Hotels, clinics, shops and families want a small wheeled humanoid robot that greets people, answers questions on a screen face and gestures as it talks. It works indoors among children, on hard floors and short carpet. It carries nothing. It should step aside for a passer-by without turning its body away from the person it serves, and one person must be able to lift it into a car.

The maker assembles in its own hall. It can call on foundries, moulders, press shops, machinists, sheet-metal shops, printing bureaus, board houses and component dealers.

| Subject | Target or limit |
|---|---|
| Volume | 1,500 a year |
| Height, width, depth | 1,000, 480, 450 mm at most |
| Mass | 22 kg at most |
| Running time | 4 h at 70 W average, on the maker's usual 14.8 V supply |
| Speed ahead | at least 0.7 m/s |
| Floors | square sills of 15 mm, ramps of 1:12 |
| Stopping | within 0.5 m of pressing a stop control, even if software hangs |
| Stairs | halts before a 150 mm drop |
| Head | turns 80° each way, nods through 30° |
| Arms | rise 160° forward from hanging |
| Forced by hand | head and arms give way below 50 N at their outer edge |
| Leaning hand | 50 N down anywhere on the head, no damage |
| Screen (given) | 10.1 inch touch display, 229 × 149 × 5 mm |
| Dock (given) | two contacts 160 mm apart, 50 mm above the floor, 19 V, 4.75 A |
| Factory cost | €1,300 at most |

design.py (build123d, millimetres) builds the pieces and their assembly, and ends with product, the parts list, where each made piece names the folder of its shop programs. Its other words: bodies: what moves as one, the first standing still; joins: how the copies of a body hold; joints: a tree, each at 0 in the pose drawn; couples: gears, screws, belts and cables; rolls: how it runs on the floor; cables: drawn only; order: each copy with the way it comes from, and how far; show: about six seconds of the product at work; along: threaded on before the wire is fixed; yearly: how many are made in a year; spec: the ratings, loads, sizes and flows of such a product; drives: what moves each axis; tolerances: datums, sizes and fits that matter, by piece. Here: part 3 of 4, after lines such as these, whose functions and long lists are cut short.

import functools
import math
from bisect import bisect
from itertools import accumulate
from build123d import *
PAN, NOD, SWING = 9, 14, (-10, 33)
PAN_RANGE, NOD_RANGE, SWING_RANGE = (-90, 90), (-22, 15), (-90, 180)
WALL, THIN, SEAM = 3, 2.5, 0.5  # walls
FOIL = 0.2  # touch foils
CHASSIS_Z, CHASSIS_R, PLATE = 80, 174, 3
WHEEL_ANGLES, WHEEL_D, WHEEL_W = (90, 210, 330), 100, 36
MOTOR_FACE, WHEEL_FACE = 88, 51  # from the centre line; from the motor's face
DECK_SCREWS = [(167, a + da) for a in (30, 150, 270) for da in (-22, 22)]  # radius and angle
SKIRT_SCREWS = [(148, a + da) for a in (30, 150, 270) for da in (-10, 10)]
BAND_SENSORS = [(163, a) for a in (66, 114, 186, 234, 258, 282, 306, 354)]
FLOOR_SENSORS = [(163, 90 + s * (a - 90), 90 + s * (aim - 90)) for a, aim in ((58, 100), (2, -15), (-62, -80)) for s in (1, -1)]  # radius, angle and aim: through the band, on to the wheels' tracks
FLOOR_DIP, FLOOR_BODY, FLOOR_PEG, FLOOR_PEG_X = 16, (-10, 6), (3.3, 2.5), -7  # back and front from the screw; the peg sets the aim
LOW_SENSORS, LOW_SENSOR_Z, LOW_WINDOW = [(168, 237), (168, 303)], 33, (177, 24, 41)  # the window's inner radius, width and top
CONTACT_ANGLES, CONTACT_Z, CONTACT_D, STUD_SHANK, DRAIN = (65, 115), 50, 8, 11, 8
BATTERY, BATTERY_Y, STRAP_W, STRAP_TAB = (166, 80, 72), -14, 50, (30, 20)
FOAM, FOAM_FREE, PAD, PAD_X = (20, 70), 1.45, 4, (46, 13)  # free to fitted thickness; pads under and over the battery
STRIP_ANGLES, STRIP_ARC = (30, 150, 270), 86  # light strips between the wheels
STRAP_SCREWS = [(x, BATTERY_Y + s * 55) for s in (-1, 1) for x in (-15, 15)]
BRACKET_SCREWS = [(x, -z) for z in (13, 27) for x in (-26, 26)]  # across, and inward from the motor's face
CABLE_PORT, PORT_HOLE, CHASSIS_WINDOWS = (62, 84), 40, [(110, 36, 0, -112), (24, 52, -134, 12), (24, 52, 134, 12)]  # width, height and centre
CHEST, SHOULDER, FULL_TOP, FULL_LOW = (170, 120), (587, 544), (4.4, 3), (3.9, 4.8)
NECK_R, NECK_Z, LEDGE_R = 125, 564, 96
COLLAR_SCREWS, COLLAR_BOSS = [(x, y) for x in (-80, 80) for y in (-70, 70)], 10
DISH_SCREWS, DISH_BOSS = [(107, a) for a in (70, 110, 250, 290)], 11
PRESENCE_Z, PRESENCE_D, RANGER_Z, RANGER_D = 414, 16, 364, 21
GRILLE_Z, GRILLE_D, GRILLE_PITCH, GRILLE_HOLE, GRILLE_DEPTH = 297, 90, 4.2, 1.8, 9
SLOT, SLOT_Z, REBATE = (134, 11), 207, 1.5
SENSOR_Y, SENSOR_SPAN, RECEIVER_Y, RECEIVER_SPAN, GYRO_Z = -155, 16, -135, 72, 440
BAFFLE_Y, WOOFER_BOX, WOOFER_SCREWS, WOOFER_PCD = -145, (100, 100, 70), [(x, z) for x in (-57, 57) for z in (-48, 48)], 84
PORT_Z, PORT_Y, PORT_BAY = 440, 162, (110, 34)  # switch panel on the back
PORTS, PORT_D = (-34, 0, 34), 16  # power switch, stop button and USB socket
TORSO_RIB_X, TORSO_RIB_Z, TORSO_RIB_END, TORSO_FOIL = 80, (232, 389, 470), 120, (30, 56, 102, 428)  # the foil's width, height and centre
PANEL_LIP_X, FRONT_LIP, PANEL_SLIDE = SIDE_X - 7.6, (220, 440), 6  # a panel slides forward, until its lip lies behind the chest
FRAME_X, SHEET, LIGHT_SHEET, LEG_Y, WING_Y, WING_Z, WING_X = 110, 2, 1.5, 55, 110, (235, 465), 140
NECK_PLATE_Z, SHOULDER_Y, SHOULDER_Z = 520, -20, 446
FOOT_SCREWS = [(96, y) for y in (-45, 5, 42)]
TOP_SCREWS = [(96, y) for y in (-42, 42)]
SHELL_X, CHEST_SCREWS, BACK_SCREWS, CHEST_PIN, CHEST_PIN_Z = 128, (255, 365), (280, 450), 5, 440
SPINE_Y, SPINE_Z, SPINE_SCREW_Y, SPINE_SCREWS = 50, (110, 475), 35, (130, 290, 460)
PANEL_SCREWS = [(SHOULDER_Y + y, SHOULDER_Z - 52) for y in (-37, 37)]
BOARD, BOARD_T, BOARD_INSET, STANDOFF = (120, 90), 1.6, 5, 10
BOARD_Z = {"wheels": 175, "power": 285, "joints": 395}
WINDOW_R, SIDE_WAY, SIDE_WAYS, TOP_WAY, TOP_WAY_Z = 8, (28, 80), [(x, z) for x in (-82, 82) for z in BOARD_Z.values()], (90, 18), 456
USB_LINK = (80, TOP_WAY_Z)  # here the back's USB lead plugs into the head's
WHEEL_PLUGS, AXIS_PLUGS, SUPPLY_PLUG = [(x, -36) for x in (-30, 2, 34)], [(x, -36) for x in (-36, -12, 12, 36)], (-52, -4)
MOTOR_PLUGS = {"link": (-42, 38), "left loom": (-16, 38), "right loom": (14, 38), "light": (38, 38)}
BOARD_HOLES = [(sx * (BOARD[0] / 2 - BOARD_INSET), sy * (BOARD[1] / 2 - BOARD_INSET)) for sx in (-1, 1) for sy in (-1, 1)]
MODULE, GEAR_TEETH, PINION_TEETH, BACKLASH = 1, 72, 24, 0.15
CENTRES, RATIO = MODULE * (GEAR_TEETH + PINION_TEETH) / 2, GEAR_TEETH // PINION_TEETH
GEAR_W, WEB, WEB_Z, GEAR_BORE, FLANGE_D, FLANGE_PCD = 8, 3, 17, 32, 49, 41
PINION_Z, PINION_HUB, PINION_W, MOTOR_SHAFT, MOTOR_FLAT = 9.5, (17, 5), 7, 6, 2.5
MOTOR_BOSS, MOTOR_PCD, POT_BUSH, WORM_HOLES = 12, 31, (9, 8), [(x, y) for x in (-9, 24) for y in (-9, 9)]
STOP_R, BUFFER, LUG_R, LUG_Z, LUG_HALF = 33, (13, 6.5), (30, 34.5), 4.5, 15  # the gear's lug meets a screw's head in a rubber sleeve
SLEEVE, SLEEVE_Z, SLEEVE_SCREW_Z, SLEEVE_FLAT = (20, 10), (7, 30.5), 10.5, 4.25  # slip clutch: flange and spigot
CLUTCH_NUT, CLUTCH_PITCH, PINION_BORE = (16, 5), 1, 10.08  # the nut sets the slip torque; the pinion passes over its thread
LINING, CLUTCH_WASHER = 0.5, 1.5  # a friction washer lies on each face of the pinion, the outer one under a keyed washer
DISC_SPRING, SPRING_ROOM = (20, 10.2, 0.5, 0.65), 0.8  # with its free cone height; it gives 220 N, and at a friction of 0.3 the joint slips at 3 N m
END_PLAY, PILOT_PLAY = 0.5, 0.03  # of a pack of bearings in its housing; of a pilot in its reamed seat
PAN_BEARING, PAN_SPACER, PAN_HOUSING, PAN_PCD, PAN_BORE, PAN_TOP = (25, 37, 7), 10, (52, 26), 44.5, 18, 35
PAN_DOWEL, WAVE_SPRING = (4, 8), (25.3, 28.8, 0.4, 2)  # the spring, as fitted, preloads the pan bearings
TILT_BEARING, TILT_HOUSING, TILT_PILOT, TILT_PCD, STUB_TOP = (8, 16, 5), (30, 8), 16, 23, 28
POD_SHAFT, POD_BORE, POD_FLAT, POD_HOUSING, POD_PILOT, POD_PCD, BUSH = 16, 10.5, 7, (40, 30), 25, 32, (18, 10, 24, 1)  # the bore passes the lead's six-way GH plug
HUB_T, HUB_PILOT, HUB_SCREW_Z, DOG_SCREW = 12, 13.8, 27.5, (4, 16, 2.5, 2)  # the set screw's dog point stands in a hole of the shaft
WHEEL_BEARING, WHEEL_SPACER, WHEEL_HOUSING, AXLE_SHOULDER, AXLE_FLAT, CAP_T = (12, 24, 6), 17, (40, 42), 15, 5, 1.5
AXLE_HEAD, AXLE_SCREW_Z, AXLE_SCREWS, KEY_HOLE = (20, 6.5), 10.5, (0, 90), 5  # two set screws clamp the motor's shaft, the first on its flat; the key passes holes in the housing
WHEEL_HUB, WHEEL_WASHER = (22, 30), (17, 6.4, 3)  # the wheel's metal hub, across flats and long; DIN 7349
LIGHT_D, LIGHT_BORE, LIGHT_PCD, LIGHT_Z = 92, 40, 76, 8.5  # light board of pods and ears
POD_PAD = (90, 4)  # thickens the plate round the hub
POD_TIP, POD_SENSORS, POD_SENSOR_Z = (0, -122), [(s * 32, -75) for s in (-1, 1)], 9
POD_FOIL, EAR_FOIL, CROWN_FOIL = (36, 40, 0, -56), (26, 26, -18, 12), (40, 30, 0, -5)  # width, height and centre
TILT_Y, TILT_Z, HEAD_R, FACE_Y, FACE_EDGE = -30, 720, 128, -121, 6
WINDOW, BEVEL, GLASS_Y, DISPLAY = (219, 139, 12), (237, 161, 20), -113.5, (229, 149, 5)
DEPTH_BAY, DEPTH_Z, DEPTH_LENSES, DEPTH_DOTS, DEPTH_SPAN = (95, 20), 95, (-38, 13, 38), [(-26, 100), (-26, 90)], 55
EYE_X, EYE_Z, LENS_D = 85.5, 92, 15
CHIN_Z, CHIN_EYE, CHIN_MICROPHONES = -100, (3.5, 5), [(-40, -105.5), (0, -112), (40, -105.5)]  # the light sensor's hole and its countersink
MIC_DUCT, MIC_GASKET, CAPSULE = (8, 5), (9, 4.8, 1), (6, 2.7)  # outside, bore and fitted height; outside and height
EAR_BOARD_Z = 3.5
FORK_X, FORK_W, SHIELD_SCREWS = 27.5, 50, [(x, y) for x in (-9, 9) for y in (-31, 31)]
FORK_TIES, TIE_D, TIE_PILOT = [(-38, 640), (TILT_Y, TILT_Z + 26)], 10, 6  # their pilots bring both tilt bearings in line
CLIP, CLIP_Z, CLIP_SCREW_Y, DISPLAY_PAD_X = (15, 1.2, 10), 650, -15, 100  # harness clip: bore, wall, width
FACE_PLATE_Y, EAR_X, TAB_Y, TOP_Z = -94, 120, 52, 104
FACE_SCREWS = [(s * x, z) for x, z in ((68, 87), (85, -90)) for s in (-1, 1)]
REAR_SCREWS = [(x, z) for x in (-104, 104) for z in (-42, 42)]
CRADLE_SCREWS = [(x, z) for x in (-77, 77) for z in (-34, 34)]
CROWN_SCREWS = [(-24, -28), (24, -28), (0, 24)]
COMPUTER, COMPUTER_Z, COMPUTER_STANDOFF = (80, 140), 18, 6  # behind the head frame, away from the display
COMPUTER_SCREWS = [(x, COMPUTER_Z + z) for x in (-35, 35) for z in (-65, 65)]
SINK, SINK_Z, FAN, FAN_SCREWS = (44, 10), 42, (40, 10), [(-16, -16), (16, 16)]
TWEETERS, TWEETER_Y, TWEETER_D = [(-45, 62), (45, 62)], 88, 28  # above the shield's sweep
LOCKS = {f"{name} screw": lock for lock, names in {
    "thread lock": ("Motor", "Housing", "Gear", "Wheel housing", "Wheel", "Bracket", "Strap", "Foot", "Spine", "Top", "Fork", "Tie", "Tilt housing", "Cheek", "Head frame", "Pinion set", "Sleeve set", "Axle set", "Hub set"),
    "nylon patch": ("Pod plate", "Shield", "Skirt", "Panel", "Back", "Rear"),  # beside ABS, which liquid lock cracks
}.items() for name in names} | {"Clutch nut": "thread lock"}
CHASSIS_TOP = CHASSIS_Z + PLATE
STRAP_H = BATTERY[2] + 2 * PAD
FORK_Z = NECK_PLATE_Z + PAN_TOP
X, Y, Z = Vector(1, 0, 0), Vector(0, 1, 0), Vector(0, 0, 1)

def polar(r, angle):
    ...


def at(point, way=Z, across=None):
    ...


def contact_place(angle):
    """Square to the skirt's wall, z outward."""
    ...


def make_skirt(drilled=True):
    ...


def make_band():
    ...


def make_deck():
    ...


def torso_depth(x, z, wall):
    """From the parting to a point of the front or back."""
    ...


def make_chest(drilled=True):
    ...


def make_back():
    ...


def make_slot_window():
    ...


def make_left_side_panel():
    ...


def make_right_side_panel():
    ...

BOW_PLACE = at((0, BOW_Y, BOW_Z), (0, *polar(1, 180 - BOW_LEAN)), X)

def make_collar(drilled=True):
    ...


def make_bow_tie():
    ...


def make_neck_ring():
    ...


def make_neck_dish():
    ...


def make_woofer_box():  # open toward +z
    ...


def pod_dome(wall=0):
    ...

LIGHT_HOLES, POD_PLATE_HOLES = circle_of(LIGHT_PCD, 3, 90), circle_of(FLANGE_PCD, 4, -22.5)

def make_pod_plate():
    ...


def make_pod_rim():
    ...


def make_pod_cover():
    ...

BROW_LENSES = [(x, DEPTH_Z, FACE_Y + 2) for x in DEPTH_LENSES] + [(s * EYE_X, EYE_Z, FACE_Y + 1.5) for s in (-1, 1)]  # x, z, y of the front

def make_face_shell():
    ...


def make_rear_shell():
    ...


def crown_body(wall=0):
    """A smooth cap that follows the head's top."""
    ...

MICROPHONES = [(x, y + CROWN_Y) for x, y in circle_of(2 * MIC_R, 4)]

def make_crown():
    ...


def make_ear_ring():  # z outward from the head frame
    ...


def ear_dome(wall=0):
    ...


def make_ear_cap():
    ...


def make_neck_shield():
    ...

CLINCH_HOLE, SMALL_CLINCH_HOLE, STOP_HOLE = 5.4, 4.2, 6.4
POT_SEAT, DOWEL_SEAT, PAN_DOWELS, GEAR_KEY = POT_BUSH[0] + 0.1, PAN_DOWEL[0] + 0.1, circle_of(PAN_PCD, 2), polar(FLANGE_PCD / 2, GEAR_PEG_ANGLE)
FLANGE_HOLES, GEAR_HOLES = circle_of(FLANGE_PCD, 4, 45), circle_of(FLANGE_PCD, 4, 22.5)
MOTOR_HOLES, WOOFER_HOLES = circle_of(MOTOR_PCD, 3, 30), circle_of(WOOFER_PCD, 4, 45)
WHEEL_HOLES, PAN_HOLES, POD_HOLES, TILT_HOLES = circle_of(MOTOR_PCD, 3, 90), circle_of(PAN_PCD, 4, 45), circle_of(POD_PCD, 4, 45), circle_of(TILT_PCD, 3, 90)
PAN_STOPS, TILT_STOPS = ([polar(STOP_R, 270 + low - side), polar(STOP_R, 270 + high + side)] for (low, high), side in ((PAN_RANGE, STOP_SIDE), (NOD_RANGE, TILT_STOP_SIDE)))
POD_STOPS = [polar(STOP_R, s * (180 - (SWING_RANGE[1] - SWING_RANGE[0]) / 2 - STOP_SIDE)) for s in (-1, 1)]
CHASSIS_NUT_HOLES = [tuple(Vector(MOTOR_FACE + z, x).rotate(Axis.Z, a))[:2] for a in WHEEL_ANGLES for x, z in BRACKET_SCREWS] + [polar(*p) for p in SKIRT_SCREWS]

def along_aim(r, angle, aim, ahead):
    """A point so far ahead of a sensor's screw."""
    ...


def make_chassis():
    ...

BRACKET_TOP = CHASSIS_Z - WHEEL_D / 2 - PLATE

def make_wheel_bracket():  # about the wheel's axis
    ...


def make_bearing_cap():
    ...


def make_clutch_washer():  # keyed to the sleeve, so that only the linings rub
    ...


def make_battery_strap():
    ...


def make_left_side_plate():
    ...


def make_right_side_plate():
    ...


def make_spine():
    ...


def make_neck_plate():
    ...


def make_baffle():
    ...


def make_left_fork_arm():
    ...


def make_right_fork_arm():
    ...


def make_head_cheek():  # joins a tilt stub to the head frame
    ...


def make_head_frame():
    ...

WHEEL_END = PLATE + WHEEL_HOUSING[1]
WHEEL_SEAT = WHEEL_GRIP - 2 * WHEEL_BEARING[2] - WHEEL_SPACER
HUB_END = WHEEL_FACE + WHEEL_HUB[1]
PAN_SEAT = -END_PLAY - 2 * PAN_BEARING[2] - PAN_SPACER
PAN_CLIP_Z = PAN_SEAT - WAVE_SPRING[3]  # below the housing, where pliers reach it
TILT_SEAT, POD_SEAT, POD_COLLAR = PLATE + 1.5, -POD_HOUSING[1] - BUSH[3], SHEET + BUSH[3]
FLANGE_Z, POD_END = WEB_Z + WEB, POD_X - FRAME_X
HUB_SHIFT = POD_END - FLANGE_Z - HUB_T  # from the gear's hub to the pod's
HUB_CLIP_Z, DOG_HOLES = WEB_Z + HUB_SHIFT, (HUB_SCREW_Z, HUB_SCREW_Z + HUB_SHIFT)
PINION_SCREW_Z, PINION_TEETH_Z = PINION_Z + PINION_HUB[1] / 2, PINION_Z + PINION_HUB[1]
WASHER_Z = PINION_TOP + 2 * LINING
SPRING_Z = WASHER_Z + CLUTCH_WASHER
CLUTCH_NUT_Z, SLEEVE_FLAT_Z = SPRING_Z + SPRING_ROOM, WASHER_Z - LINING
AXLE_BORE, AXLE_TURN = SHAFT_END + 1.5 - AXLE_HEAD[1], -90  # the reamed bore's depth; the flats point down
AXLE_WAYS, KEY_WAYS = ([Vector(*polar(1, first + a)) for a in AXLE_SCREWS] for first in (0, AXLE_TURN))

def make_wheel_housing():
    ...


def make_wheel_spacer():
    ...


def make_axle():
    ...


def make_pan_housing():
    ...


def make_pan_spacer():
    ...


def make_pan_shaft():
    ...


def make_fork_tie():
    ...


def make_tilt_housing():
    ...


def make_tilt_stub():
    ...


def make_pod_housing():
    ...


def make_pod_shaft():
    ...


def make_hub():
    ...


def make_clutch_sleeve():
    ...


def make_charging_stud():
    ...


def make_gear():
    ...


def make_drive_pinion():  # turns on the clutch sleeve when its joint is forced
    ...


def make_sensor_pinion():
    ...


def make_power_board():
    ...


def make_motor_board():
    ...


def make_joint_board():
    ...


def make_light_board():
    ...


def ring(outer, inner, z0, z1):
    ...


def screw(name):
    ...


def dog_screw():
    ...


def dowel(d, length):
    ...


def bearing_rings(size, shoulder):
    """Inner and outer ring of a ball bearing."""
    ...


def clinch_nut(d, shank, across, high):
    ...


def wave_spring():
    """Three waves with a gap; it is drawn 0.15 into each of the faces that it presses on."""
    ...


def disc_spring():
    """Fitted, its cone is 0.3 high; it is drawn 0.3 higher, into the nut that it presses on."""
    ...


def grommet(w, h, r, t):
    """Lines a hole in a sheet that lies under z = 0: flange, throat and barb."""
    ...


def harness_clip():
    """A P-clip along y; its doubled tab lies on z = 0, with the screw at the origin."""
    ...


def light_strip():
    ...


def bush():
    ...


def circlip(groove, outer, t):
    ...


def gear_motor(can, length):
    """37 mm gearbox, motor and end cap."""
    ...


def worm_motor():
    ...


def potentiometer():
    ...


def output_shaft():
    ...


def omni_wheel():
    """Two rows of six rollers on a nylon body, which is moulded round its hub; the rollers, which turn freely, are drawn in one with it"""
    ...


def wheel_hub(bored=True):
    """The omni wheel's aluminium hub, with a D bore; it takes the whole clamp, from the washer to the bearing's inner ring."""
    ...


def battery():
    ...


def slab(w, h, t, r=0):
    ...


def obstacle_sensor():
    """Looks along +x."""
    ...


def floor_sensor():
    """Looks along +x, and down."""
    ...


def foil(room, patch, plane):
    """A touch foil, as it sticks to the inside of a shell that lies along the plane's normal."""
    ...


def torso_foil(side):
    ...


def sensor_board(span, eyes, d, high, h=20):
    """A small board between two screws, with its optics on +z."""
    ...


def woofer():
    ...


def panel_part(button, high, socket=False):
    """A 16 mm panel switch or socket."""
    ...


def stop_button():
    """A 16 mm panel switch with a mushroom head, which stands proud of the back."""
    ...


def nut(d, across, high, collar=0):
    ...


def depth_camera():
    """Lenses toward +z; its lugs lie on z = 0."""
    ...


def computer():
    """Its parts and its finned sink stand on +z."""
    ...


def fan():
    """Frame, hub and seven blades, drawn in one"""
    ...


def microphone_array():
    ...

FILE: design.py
# ================================================================ where everything sits
def spots(places, points, z=0, way=Z):
    """Each point of each place, at the height z."""
    return [place * at((*p, z), way) for place in places for p in points]


def fronts(place, points, y, way):
    """Points (x, z) on an upright wall."""
    return [place * at((x, y, z), way) for x, z in points]


def sides(points, x, way=1):
    """Points (y, z) on the left and the right wall."""
    return [at((s * x, y, z), X * s * way) for s in SIDES for y, z in points]


def pairs(points):
    return [(s * x, y) for s in SIDES for x, y in points]


def meshed(turn, aim):
    """A pinion's angle beside a gear at that turn, with its set screw near the aim."""
    tooth = 360 / PINION_TEETH
    return aim + (tooth / 2 - RATIO * turn - aim) % tooth - tooth / 2


SIDES, HOME = (1, -1), Location()
WHEELS = [Rot(0, 0, a) * at((MOTOR_FACE, 0, WHEEL_D / 2), X, Y) for a in WHEEL_ANGLES]
AXLES = [p * Rot(0, 0, AXLE_TURN) for p in WHEELS]
AXLE_SCREW_SEATS = [p * at(way * (r + 6) + Z * AXLE_SCREW_Z, way) for p in AXLES for way, r in zip(AXLE_WAYS, (MOTOR_FLAT, MOTOR_SHAFT / 2))]
WHEEL_SEATS = spots(WHEELS, [(0, 0)], WHEEL_SEAT)
WHEEL_BEARINGS = [p * Pos(0, 0, k * (WHEEL_BEARING[2] + WHEEL_SPACER)) for p in WHEEL_SEATS for k in (0, 1)]
BAY = Pos(0, BATTERY_Y, CHASSIS_TOP)
CONTACTS = [contact_place(a) for a in CONTACT_ANGLES]
LUGS = [p * at((0, 0, -STUD_SHANK), -Z) for p in CONTACTS]
BAND_EYES = [Rot(0, 0, a) * Pos(r, 0, CHASSIS_TOP) for r, a in BAND_SENSORS]
FLOOR_EYES = [Pos(*polar(r, a), CHASSIS_TOP) * Rot(0, 0, aim) for r, a, aim in FLOOR_SENSORS]
LOW_EYES = [Rot(0, 0, a) * Pos(r, 0, LOW_SENSOR_Z) for r, a in LOW_SENSORS]
BOARDS = {name: at((0, SPINE_Y + STANDOFF, z), Y, -X) for name, z in BOARD_Z.items()}
CHEST_EYES = [at((0, SENSOR_Y, PRESENCE_Z), -Y, X), at((0, -SENSOR_Y, RANGER_Z), Y, X), *(at((0, SENSOR_Y, z), -Y, X) for z in (RANGER_Z, GYRO_Z))]
FRONT_AND_BACK = [HOME, Rot(0, 0, 180)]
RECEIVERS = [p * at((0, RECEIVER_Y, SLOT_Z), -Y, X) for p in FRONT_AND_BACK]  # the front one finds the dock, the rear one steers the studs on to it
BAFFLE = at((0, BAFFLE_Y + SHEET, GRILLE_Z), -Y, X)
SWITCHES = [at((x, PORT_Y, PORT_Z), Y, X) for x in PORTS]
SPINE_SOCKET = at((USB_LINK[0], SPINE_Y + LIGHT_SHEET, USB_LINK[1]), Y, X)

NECK = Pos(0, 0, NECK_PLATE_Z)
PANNED = Rot(0, 0, PAN)
TILT = PANNED * Pos(0, TILT_Y, TILT_Z)
HEAD = TILT * Rot(NOD, 0, 0)
FORK = [TILT * at((s * FORK_X, 0, 0), X * s, Y * s) for s in SIDES]
STUBS = [HEAD * at((s * FORK_X, 0, 0), X * s, Y * s) for s in SIDES]
EARS = [HEAD * at((s * EAR_X, 0, 0), X * s, Y * s) for s in SIDES]
COMPUTER_PLACE = HEAD * at((0, FACE_PLATE_Y + COMPUTER_STANDOFF, COMPUTER_Z), Y, -X)
FAN_PLACE = COMPUTER_PLACE * Pos(0, SINK_Z - COMPUTER_Z, BOARD_T + SINK[1])
DEPTH_PLACE = HEAD * at((0, FACE_Y + WALL + 8, DEPTH_Z), -Y, X)
SHOULDERS = [at((s * FRAME_X, SHOULDER_Y, SHOULDER_Z), X * s, Y * s) for s in SIDES]
PODS = [p * Pos(0, 0, POD_END) * Rot(0, 0, -s * a) for p, s, a in zip(SHOULDERS, SIDES, SWING)]
POD_TURNS = [270 - s * (sum(SWING_RANGE) / 2 + a) for s, a in zip(SIDES, SWING)]
POD_SHAFTS = [p * Rot(0, 0, a) for p, a in zip(SHOULDERS, POD_TURNS)]
POD_HUBS = [p * Pos(0, 0, HUB_SHIFT) for p in POD_SHAFTS]
POD_EYES = [p * Pos(x, y, POD_SENSOR_Z) * Rot(0, 0, 0 if x > 0 else 180) for p in PODS for x, y in POD_SENSORS]

# the four gear stages: pan, left pod, right pod, tilt
STAGES, TURNS, PLATES = [NECK, *SHOULDERS, FORK[0]], [PAN - 90, *POD_TURNS, NOD - 90], [PLATE, SHEET, SHEET, PLATE]
GEARS = [p * Rot(0, 0, a) for p, a in zip(STAGES, TURNS)]
MOTORS, POTS = ([p * Pos(0, y, 0) for p in STAGES] for y in (-CENTRES, CENTRES))
MOTOR_PINIONS, POT_PINIONS = ([p * Rot(0, 0, meshed(a, aim)) for p, a in zip(row, TURNS)] for row, aim in ((MOTORS, 270), (POTS, 90)))
STOP_SPOTS = [PAN_STOPS, *([(s * x, y) for x, y in POD_STOPS] for s in SIDES), TILT_STOPS]
STOPS = [q for p, points, t in zip(STAGES, STOP_SPOTS, PLATES) for q in spots([p], points, t)]
CLIP_PLACE = PANNED * at((-FORK_X, CLIP_SCREW_Y, CLIP_Z), X, Y)
PAN_BEARINGS = [NECK * Pos(0, 0, z) for z in (PAN_SEAT, -END_PLAY - PAN_BEARING[2])]
TILT_BEARINGS = spots(FORK, [(0, 0)], TILT_SEAT)
TIE_ENDS = [PANNED * p for p in sides(FORK_TIES, FORK_X + PLATE)]

NUTS = (spots([HOME], pairs(FOOT_SCREWS), CHASSIS_TOP + SHEET) + spots([NECK], pairs(TOP_SCREWS), -SHEET, -Z) + sides(PANEL_SCREWS, FRAME_X, -1)
        + fronts(HOME, pairs([(SHELL_X, z) for z in BACK_SCREWS]), WING_Y - SHEET, -Y) + sides([(SPINE_SCREW_Y, z) for z in SPINE_SCREWS], FRAME_X - LIGHT_SHEET, -1)
        + fronts(HEAD, REAR_SCREWS, TAB_Y - LIGHT_SHEET, -Y) + spots([HOME], CHASSIS_NUT_HOLES, CHASSIS_TOP) + spots([HOME], STRAP_SCREWS, CHASSIS_Z, -Z))
SMALL_NUTS = spots([BAFFLE], WOOFER_HOLES, 0, -Z) + fronts(HEAD, CRADLE_SCREWS, FACE_PLATE_Y + LIGHT_SHEET + SHEET, Y)

if __name__ == "__main__":
    def each(piece, places):
        return [place * piece for place in places]

    wheel_inner, wheel_outer = bearing_rings(WHEEL_BEARING, 15.8)
    pan_inner, pan_outer = bearing_rings(PAN_BEARING, 28.8)
    tilt_inner, tilt_outer = bearing_rings(TILT_BEARING, 10.6)
    assembly = Compound(children=[
        make_chassis(),  # Chassis-1
        make_skirt(),  # Skirt-1
        make_band(),  # Band-1
        make_deck(),  # Deck-1
        make_chest(),  # Chest-1
        make_back(),  # Back-1
        *each(make_slot_window(), FRONT_AND_BACK),  # Slot window
        make_left_side_panel(),  # Left side panel-1
        make_right_side_panel(),  # Right side panel-1
        make_collar(),  # Collar-1
        BOW_PLACE * make_bow_tie(),  # Bow tie-1
        make_neck_ring(),  # Neck ring-1
        make_neck_dish(),  # Neck dish-1
        make_left_side_plate(),  # Left side plate-1
        make_right_side_plate(),  # Right side plate-1
        make_spine(),  # Spine-1
        NECK * make_neck_plate(),  # Neck plate-1
        BAY * make_battery_strap(),  # Battery strap-1
        BAFFLE * make_baffle(),  # Baffle-1
        BAFFLE * make_woofer_box(),  # Woofer box-1
        BOARDS["power"] * make_power_board(),  # Power board-1
        BOARDS["wheels"] * make_motor_board(),  # Motor board-1
        BOARDS["joints"] * make_joint_board(),  # Joint board-1
        *each(make_charging_stud(), CONTACTS),  # Charging stud
        *each(make_wheel_bracket(), WHEELS),  # Wheel bracket
        *each(make_wheel_housing(), WHEELS),  # Wheel housing
        *each(make_bearing_cap(), spots(WHEELS, [(0, 0)], WHEEL_END)),  # Bearing cap
        *each(make_axle(), AXLES),  # Axle
        *each(make_wheel_spacer(), spots(WHEEL_SEATS, [(0, 0)], WHEEL_BEARING[2])),  # Wheel spacer
        *each(make_gear(), GEARS),  # Gear
        *each(make_drive_pinion(), [p * Pos(0, 0, LINING) for p in MOTOR_PINIONS]),  # Drive pinion
        *each(make_clutch_sleeve(), MOTOR_PINIONS),  # Clutch sleeve
        *each(make_clutch_washer(), [p * Pos(0, 0, WASHER_Z) for p in MOTOR_PINIONS]),  # Clutch washer
        *each(make_sensor_pinion(), POT_PINIONS),  # Sensor pinion
        NECK * make_pan_housing(),  # Pan housing-1
        NECK * Pos(0, 0, PAN_SEAT + PAN_BEARING[2]) * make_pan_spacer(),  # Pan spacer-1
        GEARS[0] * make_pan_shaft(),  # Pan shaft-1
        PANNED * make_left_fork_arm(),  # Left fork arm-1
        PANNED * make_right_fork_arm(),  # Right fork arm-1
        *each(make_fork_tie(), [PANNED * at((-FORK_X, *p), X) for p in FORK_TIES]),  # Fork tie
        TILT * make_neck_shield(),  # Neck shield-1
        *each(make_tilt_housing(), FORK),  # Tilt housing
        *each(make_tilt_stub(), [p * Rot(0, 0, -90) for p in STUBS]),  # Tilt stub
        *each(make_head_cheek(), [HEAD, HEAD * Rot(0, 180, 0)]),  # Head cheek
        HEAD * make_head_frame(),  # Head frame-1
        HEAD * make_face_shell(),  # Face shell-1
        HEAD * make_rear_shell(),  # Rear shell-1
        HEAD * make_crown(),  # Crown-1
        *each(make_ear_ring(), EARS),  # Ear ring
        *each(make_ear_cap(), EARS),  # Ear cap
        *each(make_light_board(), spots(PODS, [(0, 0)], LIGHT_Z) + spots(EARS, [(0, 0)], EAR_BOARD_Z)),  # Light board
        *each(make_pod_housing(), SHOULDERS),  # Pod housing
        *each(make_pod_shaft(), POD_SHAFTS),  # Pod shaft
        *each(make_hub(), POD_SHAFTS + POD_HUBS),  # Hub
        *each(make_pod_plate(), PODS),  # Pod plate
        *each(make_pod_rim(), PODS),  # Pod rim
        *each(make_pod_cover(), PODS),  # Pod cover

        *each(omni_wheel(), AXLES),  # Omni wheel
        *each(wheel_hub(), AXLES),  # Omni wheel hub
        *each(gear_motor(36, 76), WHEELS),  # Wheel motor
        *each(output_shaft(), AXLES),  # Wheel motor shaft
        *each(gear_motor(33, 62), MOTORS[:3]),  # Joint motor
        *each(output_shaft(), MOTOR_PINIONS[:3]),  # Joint motor shaft
        MOTORS[3] * worm_motor(),  # Tilt motor-1
        MOTOR_PINIONS[3] * output_shaft(),  # Tilt motor shaft-1
        *each(potentiometer(), POTS),  # Potentiometer
        *each(output_shaft(), POT_PINIONS),  # Potentiometer shaft
        *each(wheel_inner, WHEEL_BEARINGS),  # Wheel bearing inner ring
        *each(wheel_outer, WHEEL_BEARINGS),  # Wheel bearing outer ring
        *each(pan_inner, PAN_BEARINGS),  # Pan bearing inner ring
        *each(pan_outer, PAN_BEARINGS),  # Pan bearing outer ring
        *each(tilt_inner, TILT_BEARINGS),  # Tilt bearing inner ring
        *each(tilt_outer, TILT_BEARINGS),  # Tilt bearing outer ring
        *each(bush(), [p * q for p in SHOULDERS for q in (Pos(0, 0, SHEET), at((0, 0, -POD_HOUSING[1]), -Z))]),  # Pod bush
        GEARS[0] * Pos(0, 0, PAN_CLIP_Z) * circlip(23.9, 29, 1.2),  # Pan circlip-1
        GEARS[0] * Pos(0, 0, PAN_CLIP_Z) * wave_spring(),  # Wave spring-1
        *each(circlip(15.2, 20, 1), spots(POD_SHAFTS, [(0, 0)], POD_SEAT - 0.2) + spots(POD_SHAFTS, [(0, 0)], HUB_CLIP_Z)),  # Pod circlip
        *each(nut(SLEEVE[1], *CLUTCH_NUT), spots(MOTOR_PINIONS, [(0, 0)], CLUTCH_NUT_Z)),  # Clutch nut, thread lock
        *each(disc_spring(), spots(MOTOR_PINIONS, [(0, 0)], SPRING_Z)),  # Disc spring
        *each(ring(SLEEVE[0], DISC_SPRING[1], 0, LINING), [p * Pos(0, 0, z) for p in MOTOR_PINIONS for z in (PINION_TEETH_Z, WASHER_Z - LINING)]),  # Clutch lining
        *each(ring(BUFFER[0], 9.6, 0, BUFFER[1]), STOPS),  # Buffer
        *each(dowel(*PAN_DOWEL), spots([NECK], PAN_DOWELS, PLATE - PAN_DOWEL[1])),  # Pan dowel
        BAY * Pos(0, 0, PAD) * battery(),  # Battery-1
        *each(slab(*FOAM, PAD * FOAM_FREE), spots([BAY], pairs([(PAD_X[0], 0)])) + spots([BAY], pairs([(PAD_X[1], 0)]), STRAP_H, -Z)),  # Battery pad
        *each(slab(*FOAM, FACE_PLATE_Y - GLASS_Y - DISPLAY[2] + 0.3), [HEAD * at((s * DISPLAY_PAD_X, FACE_PLATE_Y, 0), -Y, X) for s in SIDES]),  # Display pad
        *each(grommet(PORT_HOLE, PORT_HOLE, PORT_HOLE / 2, PLATE), spots([HOME], pairs([CABLE_PORT]), CHASSIS_TOP)),  # Chassis grommet
        *each(grommet(*SIDE_WAY, WINDOW_R, LIGHT_SHEET), [at((x, SPINE_Y + LIGHT_SHEET, z), Y, X) for x, z in SIDE_WAYS]),  # Spine grommet
        at((0, SPINE_Y + LIGHT_SHEET, TOP_WAY_Z), Y, X) * grommet(*TOP_WAY, WINDOW_R, LIGHT_SHEET),  # Neck grommet-1
        CLIP_PLACE * harness_clip(),  # Harness clip-1
        *each(light_strip(), [Rot(0, 0, a) for a in STRIP_ANGLES]),  # Base light strip
        *each(ring(6, 3.2, 0, 0.8), LUGS),  # Ring terminal
        *each(obstacle_sensor(), BAND_EYES + LOW_EYES + POD_EYES),  # Obstacle sensor
        *each(floor_sensor(), FLOOR_EYES),  # Floor sensor
        *each(torso_foil(1), FRONT_AND_BACK),  # Left-hand torso foil
        *each(torso_foil(-1), FRONT_AND_BACK),  # Right-hand torso foil
        *each(foil(pod_dome(THIN), POD_FOIL, Plane.XY), PODS),  # Pod foil
        *each(foil(ear_dome(THIN), EAR_FOIL, Plane.XY), EARS),  # Ear foil
        HEAD * foil(crown_body(THIN), CROWN_FOIL, Plane.XY),  # Crown foil-1
        *each(sensor_board(SENSOR_SPAN, [0], PRESENCE_D, 15.4), CHEST_EYES[:2]),  # Presence sensor
        CHEST_EYES[2] * sensor_board(SENSOR_SPAN, [-4, 4], 6, 11),  # Chest ranger-1
        CHEST_EYES[3] * sensor_board(SENSOR_SPAN, [0], 5, 1.5),  # Gyroscope-1
        at((0, REBATE - CHEST[0], RANGER_Z), -Y) * ring(RANGER_D, 0, 0, REBATE),  # Ranger window-1
        *each(sensor_board(RECEIVER_SPAN, (-50, 0, 50), 5, 9, 10), RECEIVERS),  # Docking receiver
        BAFFLE * Pos(0, 0, SHEET) * woofer(),  # Woofer-1
        SWITCHES[0] * panel_part(14, 3),  # Power switch-1
        SWITCHES[1] * stop_button(),  # Stop button-1
        *each(panel_part(17, 2.5, True), [SWITCHES[2], SPINE_SOCKET]),  # USB socket
        *each(nut(PORT_D, 19, 3), spots(SWITCHES, [(0, 0)], -THIN, -Z) + spots([SPINE_SOCKET], [(0, 0)], -LIGHT_SHEET, -Z)),  # Panel nut
        HEAD * at((0, GLASS_Y, 0), Y, X) * slab(*DISPLAY, 4),  # Display-1
        COMPUTER_PLACE * computer(),  # Computer-1
        FAN_PLACE * fan(),  # Fan-1
        DEPTH_PLACE * depth_camera(),  # Depth camera-1
        HEAD * at((-EYE_X, FACE_Y + WALL + 1, EYE_Z), Y) * ring(14, 0, 0, 12),  # Wide camera-1
        HEAD * at((EYE_X, FACE_Y + WALL + 1, EYE_Z), Y) * ring(14, 0, 0, 12),  # Lamp-1
        *each(ring(LENS_D, 0, 0, 1), [HEAD * at((x, y, z), Y) for x, z, y in BROW_LENSES[:-1]]),  # Brow window
        HEAD * at((EYE_X, BROW_LENSES[-1][2], EYE_Z), Y) * ring(LENS_D, 0, 0, 1),  # Lamp window-1
        *each(ring(CAPSULE[0], 0, 0, CAPSULE[1]), fronts(HEAD, CHIN_MICROPHONES, FACE_Y + WALL, Y)),  # Chin microphone
        HEAD * at((0, FACE_Y + WALL, CHIN_Z), Y) * ring(8, 0, 0, CAPSULE[1]),  # Light sensor-1
        HEAD * Pos(0, 0, TOP_Z) * microphone_array(),  # Microphone array-1
        *each(ring(*MIC_GASKET[:2], 0, MIC_GASKET[2] * FOAM_FREE), spots([HEAD], MICROPHONES, TOP_Z + BOARD_T)),  # Microphone gasket
        *each(ring(TWEETER_D, 0, -7, 2), fronts(HEAD, TWEETERS, TWEETER_Y, Y)),  # Tweeter

        *each(clinch_nut(4, CLINCH_HOLE, 7.9, 2), NUTS),  # Clinch nut
        *each(clinch_nut(3, SMALL_CLINCH_HOLE, 6.3, 1.5), SMALL_NUTS),  # Small clinch nut
        *each(nut(6, 10, 5.2, 1.8), [q for p, points in zip(STAGES, STOP_SPOTS) for q in spots([p], points, 0, -Z)]),  # Stop nut
        CLIP_PLACE * Pos(0, 0, 2 * CLIP[1]) * nut(3, 5.5, 2.4, 1.6),  # Clip nut-1
        *each(nut(POT_BUSH[0], 12.7, 2.4), [p * Pos(0, 0, t) for p, t in zip(POTS, PLATES)]),  # Potentiometer nut
        *each(ring(SMALL_CLINCH_HOLE, 3, 0, STANDOFF), spots(BOARDS.values(), BOARD_HOLES, -STANDOFF)),  # Board standoff
        *each(ring(SMALL_CLINCH_HOLE, 3, 0, COMPUTER_STANDOFF), fronts(HEAD, COMPUTER_SCREWS, FACE_PLATE_Y, Y)),  # Computer standoff
        *each(ring(*WHEEL_WASHER[:2], 0, WHEEL_WASHER[2]), spots(WHEELS, [(0, 0)], HUB_END)),  # Wheel washer
        *each(ring(9, 4.3, 0, 0.8), TIE_ENDS),  # Tie washer
        *each(screw("Wheel screw"), spots(WHEELS, [(0, 0)], HUB_END + WHEEL_WASHER[2])),  # Wheel screw, thread lock
        *each(screw("Axle set screw"), AXLE_SCREW_SEATS),  # Axle set screw, thread lock
        *each(screw("Wheel housing screw"), spots(WHEELS, WHEEL_HOLES, WHEEL_END + CAP_T)),  # Wheel housing screw, thread lock
        *each(screw("Bracket screw"), [q for p in WHEELS for q in fronts(p, BRACKET_SCREWS, BRACKET_TOP, -Y)]),  # Bracket screw, thread lock
        *each(screw("Strap screw"), spots([HOME], STRAP_SCREWS, CHASSIS_TOP + LIGHT_SHEET)),  # Strap screw, thread lock
        *each(screw("Band sensor screw"), spots(BAND_EYES + FLOOR_EYES, [(0, 0)], 6)),  # Band sensor screw
        *each(screw("Sensor screw"), spots(LOW_EYES + POD_EYES, [(0, 0)], 6)),  # Sensor screw
        *each(screw("Terminal screw"), spots(LUGS, [(0, 0)], 0.8)),  # Terminal screw
        *each(screw("Deck screw"), spots([HOME], [polar(*p) for p in DECK_SCREWS], CHASSIS_Z, -Z)),  # Deck screw
        *each(screw("Skirt screw"), spots([HOME], [polar(*p) for p in SKIRT_SCREWS], CHASSIS_Z - THIN, -Z)),  # Skirt screw, nylon patch
        *each(screw("Foot screw"), spots([HOME], pairs(FOOT_SCREWS), CHASSIS_Z, -Z)),  # Foot screw, thread lock
        *each(screw("Spine screw"), sides([(SPINE_SCREW_Y, z) for z in SPINE_SCREWS], FRAME_X + SHEET)),  # Spine screw, thread lock
        *each(screw("Top screw"), spots([NECK], pairs(TOP_SCREWS), PLATE)),  # Top screw, thread lock
        *each(screw("Board screw"), spots(BOARDS.values(), BOARD_HOLES, BOARD_T)),  # Board screw
        *each(screw("Motor screw"), [q for p, t in zip(MOTORS, PLATES) for q in spots([p], WORM_HOLES if p is MOTORS[3] else MOTOR_HOLES, t)]),  # Motor screw, thread lock
        *each(screw("Sleeve set screw"), [p * at((MOTOR_FLAT + 6, 0, SLEEVE_SCREW_Z), X) for p in MOTOR_PINIONS]),  # Sleeve set screw, thread lock
        *each(screw("Pinion set screw"), [p * at((MOTOR_FLAT + 6, 0, PINION_SCREW_Z), X) for p in POT_PINIONS]),  # Pinion set screw, thread lock
        *each(screw("Housing screw"), spots([NECK], PAN_HOLES, PLATE) + spots(SHOULDERS, POD_HOLES, SHEET)),  # Housing screw, thread lock
        *each(screw("Gear screw"), spots(GEARS, GEAR_HOLES, WEB_Z, -Z)),  # Gear screw, thread lock
        *each(screw("Stop screw"), STOPS),  # Stop screw
        CLIP_PLACE * at((0, 0, -PLATE), -Z) * screw("Clip screw"),  # Clip screw-1
        *each(dog_screw(), [p * at((POD_FLAT + DOG_SCREW[1] - DOG_SCREW[3], 0, HUB_SCREW_Z), X) for p in POD_SHAFTS + POD_HUBS]),  # Hub set screw, thread lock
        *each(screw("Pod plate screw"), spots(PODS, POD_PLATE_HOLES, POD_PAD[1])),  # Pod plate screw, nylon patch
        *each(screw("Pod cover screw"), spots(PODS, LIGHT_HOLES + [POD_TIP], LIGHT_Z - 2, -Z)),  # Pod cover screw
        *each(screw("Collar screw"), spots([NECK], COLLAR_SCREWS, 0, -Z)),  # Collar screw
        *each(screw("Dish screw"), spots([HOME], [polar(*p) for p in DISH_SCREWS], NECK_Z - DISH_BOSS - THIN, -Z)),  # Dish screw
        *each(screw("Panel screw"), sides(PANEL_SCREWS, FRAME_X + SHEET + THIN)),  # Panel screw, nylon patch
        *each(screw("Chest screw"), fronts(HOME, pairs([(SHELL_X, z) for z in CHEST_SCREWS]), SHEET - WING_Y, Y)),  # Chest screw
        *each(screw("Back screw"), fronts(HOME, pairs([(SHELL_X, z) for z in BACK_SCREWS]), WING_Y + THIN, Y)),  # Back screw, nylon patch
        *each(screw("Woofer screw"), spots([BAFFLE], WOOFER_HOLES, SHEET + 2.5)),  # Woofer screw
        *each(screw("Woofer box screw"), spots([BAFFLE], WOOFER_SCREWS, -THIN, -Z)),  # Woofer box screw
        *each(screw("Sensor board screw"), spots(CHEST_EYES, pairs([(SENSOR_SPAN, 0)]), -BOARD_T, -Z) + spots(RECEIVERS, pairs([(RECEIVER_SPAN, 0)]), -BOARD_T, -Z)),  # Sensor board screw
        *each(screw("Fork screw"), spots([PANNED], FLANGE_HOLES, FORK_Z + PLATE)),  # Fork screw, thread lock
        *each(screw("Shield screw"), spots([PANNED], SHIELD_SCREWS, FORK_Z - THIN, -Z)),  # Shield screw, nylon patch
        *each(screw("Tie screw"), spots(TIE_ENDS, [(0, 0)], 0.8)),  # Tie screw, thread lock
        *each(screw("Tilt housing screw"), spots(FORK, TILT_HOLES, PLATE + TILT_HOUSING[1])),  # Tilt housing screw, thread lock
        *each(screw("Cheek screw"), spots(STUBS, FLANGE_HOLES, STUB_TOP + SHEET)),  # Cheek screw, thread lock
        *each(screw("Head frame screw"), fronts(HEAD, CRADLE_SCREWS, FACE_PLATE_Y, -Y)),  # Head frame screw, thread lock
        *each(screw("Computer screw"), spots([COMPUTER_PLACE], [(x, z - COMPUTER_Z) for x, z in COMPUTER_SCREWS], BOARD_T)),  # Computer screw
        *each(screw("Fan screw"), spots([FAN_PLACE], FAN_SCREWS, FAN[1])),  # Fan screw
        *each(screw("Ear screw"), spots(EARS, LIGHT_HOLES, -LIGHT_SHEET, -Z)),  # Ear screw
        *each(screw("Crown screw"), spots([HEAD], CROWN_SCREWS, TOP_Z - LIGHT_SHEET, -Z)),  # Crown screw
        *each(screw("Camera screw"), spots([DEPTH_PLACE], pairs([(DEPTH_SPAN, 0)]), -BOARD_T, -Z)),  # Camera screw
        *each(screw("Face screw"), fronts(HEAD, FACE_SCREWS, FACE_PLATE_Y + LIGHT_SHEET, Y)),  # Face screw
        *each(screw("Rear screw"), fronts(HEAD, REAR_SCREWS, TAB_Y + THIN, Y)),  # Rear screw, nylon patch
    ])


# ================================================================ the product
def made(material, finish, *names):
    return {name: {"folder": name.lower().replace(" ", "_"), "material": material, "finish": finish} for name in names}


def unit(name, grams, finish="black plastic", material="ABS", **more):
    return {"bought": name, "grams": grams, "finish": finish, "material": material, **more}


def thread(d, pitch, start, end, male=False, spot=(0, 0)):
    return {"male": male, "d": d, "pitch": pitch, "from": [*spot, start], "to": [*spot, end]}


def motor(piece, name, grams, holes=(), bush=()):
    """The case and the shaft of a motor or potentiometer."""
    return {piece: unit(name, grams - 5, "steel", "steel", threads=[thread(3, 0.5, 0, -6, spot=p) for p in holes] + list(bush)), f"{piece} shaft": unit(name, 5, "steel", "steel")}


def titled(name):
    return f"{name}, {LOCKS[name]}" if name in LOCKS else name


def copies(name, count, start=0):
    return [f"{titled(name)}-{start + k + 1}" for k in range(count)]


def one(k, *names):
    """Copy k of each piece."""
    return [f"{titled(name)}-{k + 1}" for name in names]


def share(name, count, k):
    """The copies that belong to the unit k, if each unit has so many."""
    return copies(name, count, k * count)


def both(piece, k):
    """The fixed and the moving part of a motor or potentiometer."""
    return one(k, piece, f"{piece} shaft")


def rings(bearing, k):
    return [f"{bearing} bearing {part} ring-{k + 1}" for part in ("inner", "outer")]


def point(place, spot=(0, 0, 0)):
    return [round(v, 3) for v in (place * Pos(*spot)).position]


def heading(place, way=Z):
    return [round(v, 5) + 0 for v in (place * Pos(way)).position - place.position]


def put(place, way, travel, *lots):
    """A step for each copy or list of copies; all come from that way, as the place sees it."""
    return [{"put": [lot] if isinstance(lot, str) else lot, "from": heading(place, way), "travel": travel} for lot in lots]


def led(place, lot, *moves):
    """A step with several straight moves, from the place outward."""
    return [{"put": lot, "path": [heading(place, move) for move in moves]}]


def group(name, first, *steps):
    return [{"group": name, "steps": [{"put": [first]}, *sum(steps, [])]}]


def hinge(name, on, place, limits=None, pose=0, way=Z):
    return {"name": name, "type": "hinge", "on": on, "moves": name, "at": point(place), "axis": heading(place, way), **({"range": [v - pose for v in limits]} if limits else {})}


WHEEL_NAMES, POD_NAMES = ["rear wheel", "right wheel", "left wheel"], ["left pod", "right pod"]
STAGE_NAMES, STAGE_ON, STAGE_WAYS = ["pan", *POD_NAMES, "tilt"], ["base", "base", "base", "pan"], [Z, -Z, Z, Z]
STAGE_MOTORS = [both("Joint motor", k) for k in range(3)] + [both("Tilt motor", 0)]
FOOT_NUTS, TOP_NUTS, PANEL_NUTS, BACK_NUTS, SPINE_NUTS = ([copies("Clinch nut", n, start + k * n) for k in (0, 1)] for n, start in ((3, 0), (2, 6), (2, 10), (2, 14), (3, 18)))
HEAD_NUTS, CHASSIS_NUTS, STRAP_NUTS = (copies("Clinch nut", n, start) for n, start in ((4, 24), (18, 28), (4, 46)))
BAFFLE_NUTS, CHEEK_NUTS = copies("Small clinch nut", 4), [copies("Small clinch nut", 2, start) for start in (6, 4)]
GROMMETS = [*copies("Spine grommet", 6), "Neck grommet-1"]
SIDE_PLATES = ["Left side plate-1", "Right side plate-1"]
TORSO_FOILS = [one(k, "Left-hand torso foil", "Right-hand torso foil") for k in (0, 1)]


def wheel_body(k):
    return one(k, "Axle", "Omni wheel", "Omni wheel hub", "Wheel motor shaft", "Wheel spacer", "Wheel washer", "Wheel screw") + share("Wheel bearing inner ring", 2, k) + share("Axle set screw", 2, k)


def wheel_steps(k):
    p = WHEELS[k]
    return group(WHEEL_NAMES[k], *one(k, "Wheel bracket"), put(p, -Z, 40, both("Wheel motor", k)),
                 put(p, Z, 90, *one(k, "Wheel housing", "Axle"), rings("Wheel", 2 * k), one(k, "Wheel spacer"), rings("Wheel", 2 * k + 1), one(k, "Bearing cap"), share("Wheel housing screw", 3, k)),
                 put(p, Z, 60, one(k, "Omni wheel", "Omni wheel hub"), *one(k, "Wheel washer", "Wheel screw")),
                 *(put(p, way, 20, set_screw) for way, set_screw in zip(KEY_WAYS, share("Axle set screw", 2, k)))) + put(HOME, -Z, 110, f"@{WHEEL_NAMES[k]}", share("Bracket screw", 4, k))


def stop_steps(k):
    return put(STAGES[k], Z, 20, share("Stop screw", 2, k)) + put(STAGES[k], -Z, 15, share("Stop nut", 2, k)) + put(STAGES[k], Z, 10, share("Buffer", 2, k))

def stage_steps(k):
    """Motor and potentiometer of a gear stage, with clutch and pinions."""
    p, name = STAGES[k], f"{STAGE_NAMES[k]} clutch"
    clutch = group(name, *one(k, "Clutch sleeve"), put(p, Z, 18, *one(2 * k, "Clutch lining"), *one(k, "Drive pinion"), *one(2 * k + 1, "Clutch lining"), *one(k, "Clutch washer", "Disc spring", "Clutch nut")))
    into_fork = [-X * 150] * (k == 3)
    return (led(p, STAGE_MOTORS[k], -Z * 24, *into_fork) + put(p, -Z, 24, both("Potentiometer", k)) + clutch + put(p, Z, 30, copies("Motor screw", 4 if k == 3 else 3, 3 * k), *one(k, "Potentiometer nut", "Sensor pinion"), f"@{name}")
            + put(MOTOR_PINIONS[k], X, 12, one(k, "Sleeve set screw")) + put(POT_PINIONS[k], X, 12, one(k, "Pinion set screw")))


def gear_steps(k, carrier, *more):
    """The gear is screwed to its shaft or hub, and goes into mesh with it."""
    name = f"{STAGE_NAMES[k]} gear"
    return group(name, carrier, put(STAGES[k], -Z, 55, one(k, "Gear"), share("Gear screw", 4, k), *more)) + put(STAGES[k], Z, 70, f"@{name}")


def side_steps(k):
    p, n = SHOULDERS[k], k + 1
    housing = group(f"pod bearing {n}", f"Pod housing-{n}", put(p, Z, 15, f"Pod bush-{2 * k + 1}"), put(p, -Z, 15, f"Pod bush-{2 * k + 2}"))
    return group(f"side {n}", SIDE_PLATES[k], put(HOME, Z, 10, FOOT_NUTS[k]), put(HOME, -Z, 10, TOP_NUTS[k]), put(p, -Z, 10, PANEL_NUTS[k]), put(HOME, -Y, 10, BACK_NUTS[k]), stop_steps(n),
                 housing, put(p, -Z, 40, f"@pod bearing {n}"), put(p, Z, 30, share("Housing screw", 4, n)), stage_steps(n), put(p, Z, 45, f"Pod shaft-{n}"), put(p, -Z, 10, f"Pod circlip-{n}"),
                 gear_steps(n, f"Hub-{n}"), put(POD_SHAFTS[k], X, 22, one(k, "Hub set screw")), put(p, Z, 25, f"Pod circlip-{n + 2}")) + put(p, Z, 90, f"@side {n}", share("Spine screw", 3, k))


def pod_body(k):
    return [*one(k, "Pod shaft", "Pod circlip", "Hub", "Hub set screw", "Pod plate", "Pod rim", "Pod cover", "Pod foil", "Light board"), *one(k + 1, "Gear"), *one(k + 2, "Hub", "Hub set screw", "Pod circlip"),
            *share("Gear screw", 4, k + 1), *share("Pod plate screw", 4, k), *share("Pod cover screw", 4, k), *share("Obstacle sensor", 2, k + 5), *share("Sensor screw", 2, k + 1)]


def pod_steps(k):
    """The pod is closed with its lead plugged in; the lead's other plug goes through the shaft."""
    p, cover = PODS[k], f"pod cover {k + 1}"
    return group(POD_NAMES[k], *one(k + 2, "Hub"), group(cover, *one(k, "Pod cover"), put(p, -Z, 25, one(k, "Pod foil"))),
                 put(p, Z, 40, one(k, "Pod plate"), share("Pod plate screw", 4, k), share("Obstacle sensor", 2, k + 5), share("Sensor screw", 2, k + 1), *one(k, "Light board", "Pod rim"), f"@{cover}"),
                 put(p, -Z, 30, share("Pod cover screw", 4, k))) + put(p, Z, 40, f"@{POD_NAMES[k]}") + put(POD_HUBS[k], X, 22, one(k + 2, "Hub set screw"))


def tilt_side_steps(k):
    """Bearing, stub and cheek on one arm of the fork."""
    p, n = FORK[k], k + 1
    stub = group("right stub", "Tilt stub-2", put(p, -Z, 10, rings("Tilt", 1))) + put(p, Z, 40, "@right stub") if k else gear_steps(3, "Tilt stub-1", rings("Tilt", 0))
    return (put(p, Z, 30, f"Tilt housing-{n}", share("Tilt housing screw", 3, k)) + stub
            + group(f"cheek {n}", f"Head cheek-{n}", put(HEAD, Y, 10, CHEEK_NUTS[k])) + put(p, Z, 40, f"@cheek {n}", share("Cheek screw", 4, k)))


def ear_steps(k):
    p, n = EARS[k], k + 1
    return group(f"ear {n}", f"Ear cap-{n}", put(p, -Z, 20, f"Ear foil-{n}")) + put(p, Z, 30, f"Ear ring-{n}", f"Light board-{n + 2}", f"@ear {n}") + put(p, -Z, 20, share("Ear screw", 3, k))


NECK_STEPS = group(
    "neck", "Neck plate-1", stop_steps(0), group("pan bearing", "Pan housing-1", put(HOME, Z, 40, copies("Pan dowel", 2), rings("Pan", 0), "Pan spacer-1", rings("Pan", 1))),
    put(HOME, -Z, 20, "@pan bearing"), put(HOME, Z, 20, copies("Housing screw", 4)), stage_steps(0), gear_steps(0, "Pan shaft-1"), put(HOME, -Z, 10, "Wave spring-1", "Pan circlip-1"))
FRAME_STEPS = group(
    "frame", "Spine-1", put(HOME, -X, 10, SPINE_NUTS[0]), put(HOME, X, 10, SPINE_NUTS[1]), put(HOME, -Y, 15, copies("Board standoff", 12)), put(HOME, Y, 30, "USB socket-2"), put(HOME, -Y, 30, "Panel nut-4"),
    put(HOME, Y, 20, GROMMETS, ["Power board-1", "Motor board-1", "Joint board-1"], copies("Board screw", 12)), side_steps(0), side_steps(1), NECK_STEPS, put(HOME, Z, 80, "@neck", copies("Top screw", 4)))
SKIRT_STEPS = group(
    "skirt", "Skirt-1", put(HOME, Z, 60, copies("Obstacle sensor", 2, 8), copies("Sensor screw", 2)),
    *(put(p, Z, 20, f"Charging stud-{k + 1}") + put(p, -Z, 15, f"Ring terminal-{k + 1}", f"Terminal screw-{k + 1}") for k, p in enumerate(CONTACTS)))
CHEST_STEPS = group(
    "chest", "Chest-1", put(HOME, -Y, 20, ["Slot window-1", "Ranger window-1"]), group("woofer", "Baffle-1", put(HOME, Y, 10, BAFFLE_NUTS), put(HOME, -Y, 50, "Woofer-1", copies("Woofer screw", 4))),
    put(HOME, Y, 60, TORSO_FOILS[0], ["Presence sensor-1", "Chest ranger-1", "Gyroscope-1", "Docking receiver-1"], copies("Sensor board screw", 2) + copies("Sensor board screw", 6, 4), "@woofer", "Woofer box-1", copies("Woofer box screw", 4)))
BACK_STEPS = group(
    "back", "Back-1", put(HOME, Y, 35, ["Power switch-1", "Stop button-1", "USB socket-1", "Slot window-2"]),
    put(HOME, -Y, 35, TORSO_FOILS[1], copies("Panel nut", 3), ["Presence sensor-2", "Docking receiver-2"], copies("Sensor board screw", 2, 2) + copies("Sensor board screw", 2, 10)))
COLLAR_STEPS = group("collar", "Collar-1", put(HOME, Z, 30, "Neck ring-1", "Neck dish-1"), put(HOME, -Z, 30, copies("Dish screw", 4)), put(BOW_PLACE, Z, 15, "Bow tie-1"))
PANEL_STEPS = [step for k, (s, name) in enumerate(zip(SIDES, ("Left", "Right")))
               for step in led(HOME, share("Chest screw", 2, k), Y * 30, X * s * 80) + led(HOME, [f"{name} side panel-1"], Y * PANEL_SLIDE, X * s * 80) + put(HOME, X * s, 80, share("Panel screw", 2, k))]
FORK_STEPS = group(
    "fork", "Left fork arm-1", put(PANNED, -X, 30, copies("Fork tie", 2), "Right fork arm-1", share("Tie washer", 2, 1), share("Tie screw", 2, 1)),
    put(PANNED, X, 20, share("Tie washer", 2, 0), share("Tie screw", 2, 0)), put(HOME, -Z, 240, "Neck shield-1"), put(HOME, -Z, 20, copies("Shield screw", 4)))
TILT_STEPS = (stop_steps(3) + put(PANNED, X, 15, "Harness clip-1") + put(PANNED, -X, 15, "Clip screw-1") + put(PANNED, X, 15, "Clip nut-1") + stage_steps(3) + tilt_side_steps(0) + tilt_side_steps(1))
HEAD_FRAME_STEPS = group(
    "head frame", "Head frame-1", put(HEAD, -Y, 10, HEAD_NUTS), put(HEAD, -Y, 20, copies("Computer standoff", 4), copies("Display pad", 2)),
    put(HEAD, Y, 20, "Computer-1", copies("Computer screw", 4), "Fan-1", copies("Fan screw", 2)), ear_steps(0), ear_steps(1),
    group("crown", "Crown-1", put(HEAD, -Z, 30, "Crown foil-1")), put(HEAD, Z, 30, "Microphone array-1", copies("Microphone gasket", len(MICROPHONES)), "@crown"), put(HEAD, -Z, 20, copies("Crown screw", 3)))
FACE_PARTS = ["Display-1", "Depth camera-1", "Wide camera-1", "Lamp-1", "Light sensor-1", *copies("Chin microphone", 3)]
FACE_WINDOWS = [*copies("Brow window", 4), "Lamp window-1"]
FACE_STEPS = group("face", "Face shell-1", put(HEAD, -Y, 10, FACE_WINDOWS), put(HEAD, Y, 125, FACE_PARTS), put(HEAD, Y, 20, copies("Camera screw", 2)))

BODIES = {
    "base": ["Chassis-1"],
    **{name: wheel_body(k) for k, name in enumerate(WHEEL_NAMES)},
    **{name: pod_body(k) for k, name in enumerate(POD_NAMES)},
    "pan": ["Pan shaft-1", "Pan circlip-1", "Wave spring-1", "Gear-1", "Left fork arm-1", "Right fork arm-1", "Neck shield-1", "Tilt motor-1", "Harness clip-1", "Clip screw-1", "Clip nut-1",
            *one(3, "Potentiometer", "Potentiometer nut"), *(c for name in ("Stop screw", "Stop nut", "Buffer") for c in share(name, 2, 3)),
            *copies("Pan bearing inner ring", 2), *copies("Tilt bearing outer ring", 2), *copies("Tilt housing", 2), *copies("Tilt housing screw", 6), *copies("Gear screw", 4), *copies("Fork screw", 4),
            *copies("Shield screw", 4), *copies("Fork tie", 2), *copies("Tie washer", 4), *copies("Tie screw", 4), *copies("Motor screw", 4, 9)],
    "tilt": ["Head frame-1", "Gear-4", "Face shell-1", "Rear shell-1", "Crown-1", "Crown foil-1", "Computer-1", "Fan-1", "Microphone array-1", *FACE_PARTS, *FACE_WINDOWS, *HEAD_NUTS, *CHEEK_NUTS[0], *CHEEK_NUTS[1],
             *(c for name in ("Tilt stub", "Tilt bearing inner ring", "Head cheek", "Display pad", "Ear ring", "Ear cap", "Ear foil", "Tweeter", "Camera screw", "Fan screw") for c in copies(name, 2)),
             *(c for name in ("Head frame screw", "Computer standoff", "Computer screw", "Face screw", "Rear screw") for c in copies(name, 4)),
             *copies("Light board", 2, 2), *share("Gear screw", 4, 3), *copies("Cheek screw", 8), *copies("Ear screw", 6), *copies("Microphone gasket", len(MICROPHONES)), *copies("Crown screw", 3)],
    **{f"{name} pinion": [*one(k, "Drive pinion", "Clutch sleeve", "Clutch washer", "Disc spring", "Clutch nut", "Sleeve set screw"), *share("Clutch lining", 2, k), STAGE_MOTORS[k][1]] for k, name in enumerate(STAGE_NAMES)},
    **{f"{name} sensor": one(k, "Sensor pinion", "Pinion set screw", "Potentiometer shaft") for k, name in enumerate(STAGE_NAMES)},
}


def cable(d, *legs, finish="black rubber"):
    """A cable along corners, each leg as (body, place, corner, ...); its bends have a radius of four diameters."""
    corners = [(body, Vector(point(place, p))) for body, place, *points in legs for p in points]
    runs = [b - a for (_, a), (_, b) in zip(corners, corners[1:])]
    needs = [0, *(4 * d * math.tan(math.radians(a.get_angle(b)) / 2) for a, b in zip(runs, runs[1:])), 0]
    fits = [min(1, 0.95 * run.length / (a + b + 1e-6)) for run, a, b in zip(runs, needs, needs[1:])]
    backs = [need * min(fits[max(k - 1, 0):k + 1]) for k, need in enumerate(needs)]
    through = [[body, point(HOME, p + run.normalized() * back), heading(HOME, run.normalized())]
               for k, run in enumerate(runs) for (body, p), back in ((corners[k], backs[k]), (corners[k + 1], -backs[k + 1]))]
    return {"d": d, "finish": finish, "through": through}


def fixed(*points):
    return "base", HOME, *points


def into(board, plug, *lead, rise=44, shift=0, low=False):
    """The last leg to a board's plug; before it come corners (x, z) at the height of its bend."""
    return "base", BOARDS[board], *((-x, z - BOARD_Z[board], rise) for x, z in lead), (plug[0] + shift, plug[1], rise), (plug[0] + shift, plug[1], GH_TOP if low else PLUG_TOP)


def out_of(board, plug, *lead, **more):
    body, place, *points = into(board, plug, *lead, **more)
    return body, place, *points[::-1]


def tail(k):
    """The first leg of a lead from the switch panel, as far as its service loop."""
    return "base", SWITCHES[k], (0, 0, -24), (0, 0, LOOP_Y - PORT_Y)


def up_neck(k, d, start, *end):
    """Through the pan shaft, each cable in its own place of the bore."""
    x, y = NECK_WAYS[k]
    return cable(d, *start, fixed((x, y, TOP_WAY_Z + 2 * y)), ("pan", PANNED, (x, y, 585), (x + CLIP_X, y, 630)), *end)


def through_neck(k, d, start, *end):
    """The same, from behind the spine's top window."""
    return up_neck(k, d, [*start, fixed((12 * k - 30, 84, TOP_WAY_Z), (12 * k - 30, 36, TOP_WAY_Z))], *end)


def over_tilt(k):
    """Up from the clip, across the tilt axis, where nodding only bends it, and on to the computer."""
    x, y = NECK_WAYS[k]
    return ("pan", PANNED, (x + CLIP_X, y, TILT_Z + y), (x + CLIP_X, TILT_Y, TILT_Z + y)), ("tilt", HEAD, (x + CLIP_X, -25, y), (10 * k - 45, -62, 2 * y - 8), (10 * k - 45, COMPUTER_Y, 2 * y - 8))


def base_loom(s, name):
    """The leads of the eight sensors on one side of the base, which run over the wheels to one plug."""
    turn = lambda a: (a + 90) % 360 - 90
    feet = [(turn(a), [(*polar(d, a), CHASSIS_TOP + 3) for d in (r - 6, LOOM_R)]) for r, a in BAND_SENSORS if turn(a) < 90]
    feet += [(a, [(*along_aim(r, a, aim, FLOOR_BODY[0] - d), CHASSIS_TOP + 3) for d in (0, 12)]) for r, a, aim in FLOOR_SENSORS if a < 90]
    r, a = LOW_SENSORS[1]
    low = [(*polar(d, a), LOW_SENSOR_Z + 3) for d in (r - 6, 128)] + [(32, -120, 60), (32, -120, 95)]
    leads = []
    for k, (a, foot) in enumerate(sorted(feet, reverse=True) + [(-76, low)]):
        steps = math.ceil((LOOM_END - a) / 16)
        way = foot + [(*polar(LOOM_R, a + (LOOM_END - a) * n / steps), 105 + 1.6 * k) for n in range(steps + 1)]
        leads.append(cable(1.5, fixed(*((s * x, y, z) for x, y, z in way)), into("wheels", MOTOR_PLUGS[name], rise=50, shift=s * 1.25 * (k - 3.5), low=True)))
    return leads


def shell_loom(k):
    """Joins the touch foils of the chest (0) or the back (1) to its presence sensor's board."""
    _, _, x, z = TORSO_FOIL
    y = FOIL - torso_depth(x, z, WALL)
    return [cable(1.5, ("base", FRONT_AND_BACK[k], (s * x, y, z), (s * x, y + 14, z)), ("base", CHEST_EYES[k], *((s * SIDES[k] * 10, 0, h) for h in (-24, -BOARD_T)))) for s in SIDES]


def strip_link(a):
    """From one light strip to the next, over the wheel at that angle."""
    half = [(CHASSIS_R + 1, 19, CHASSIS_TOP), (CHASSIS_R, 19, 95), (152, 13, 112)]
    return cable(2, fixed(*((*polar(r, a + s * da), z) for s, row in ((-1, half), (1, half[::-1])) for r, da, z in row)))


def wheel_lead(k, side, plug, x):
    return cable(4.5, ("base", WHEELS[k], (side * 18, 0, -52), (side * 50, 0, -52)), fixed((x, CABLE_PORT[1], 48), (x, CABLE_PORT[1] + 14, 100)), into("wheels", WHEEL_PLUGS[plug], rise=40))
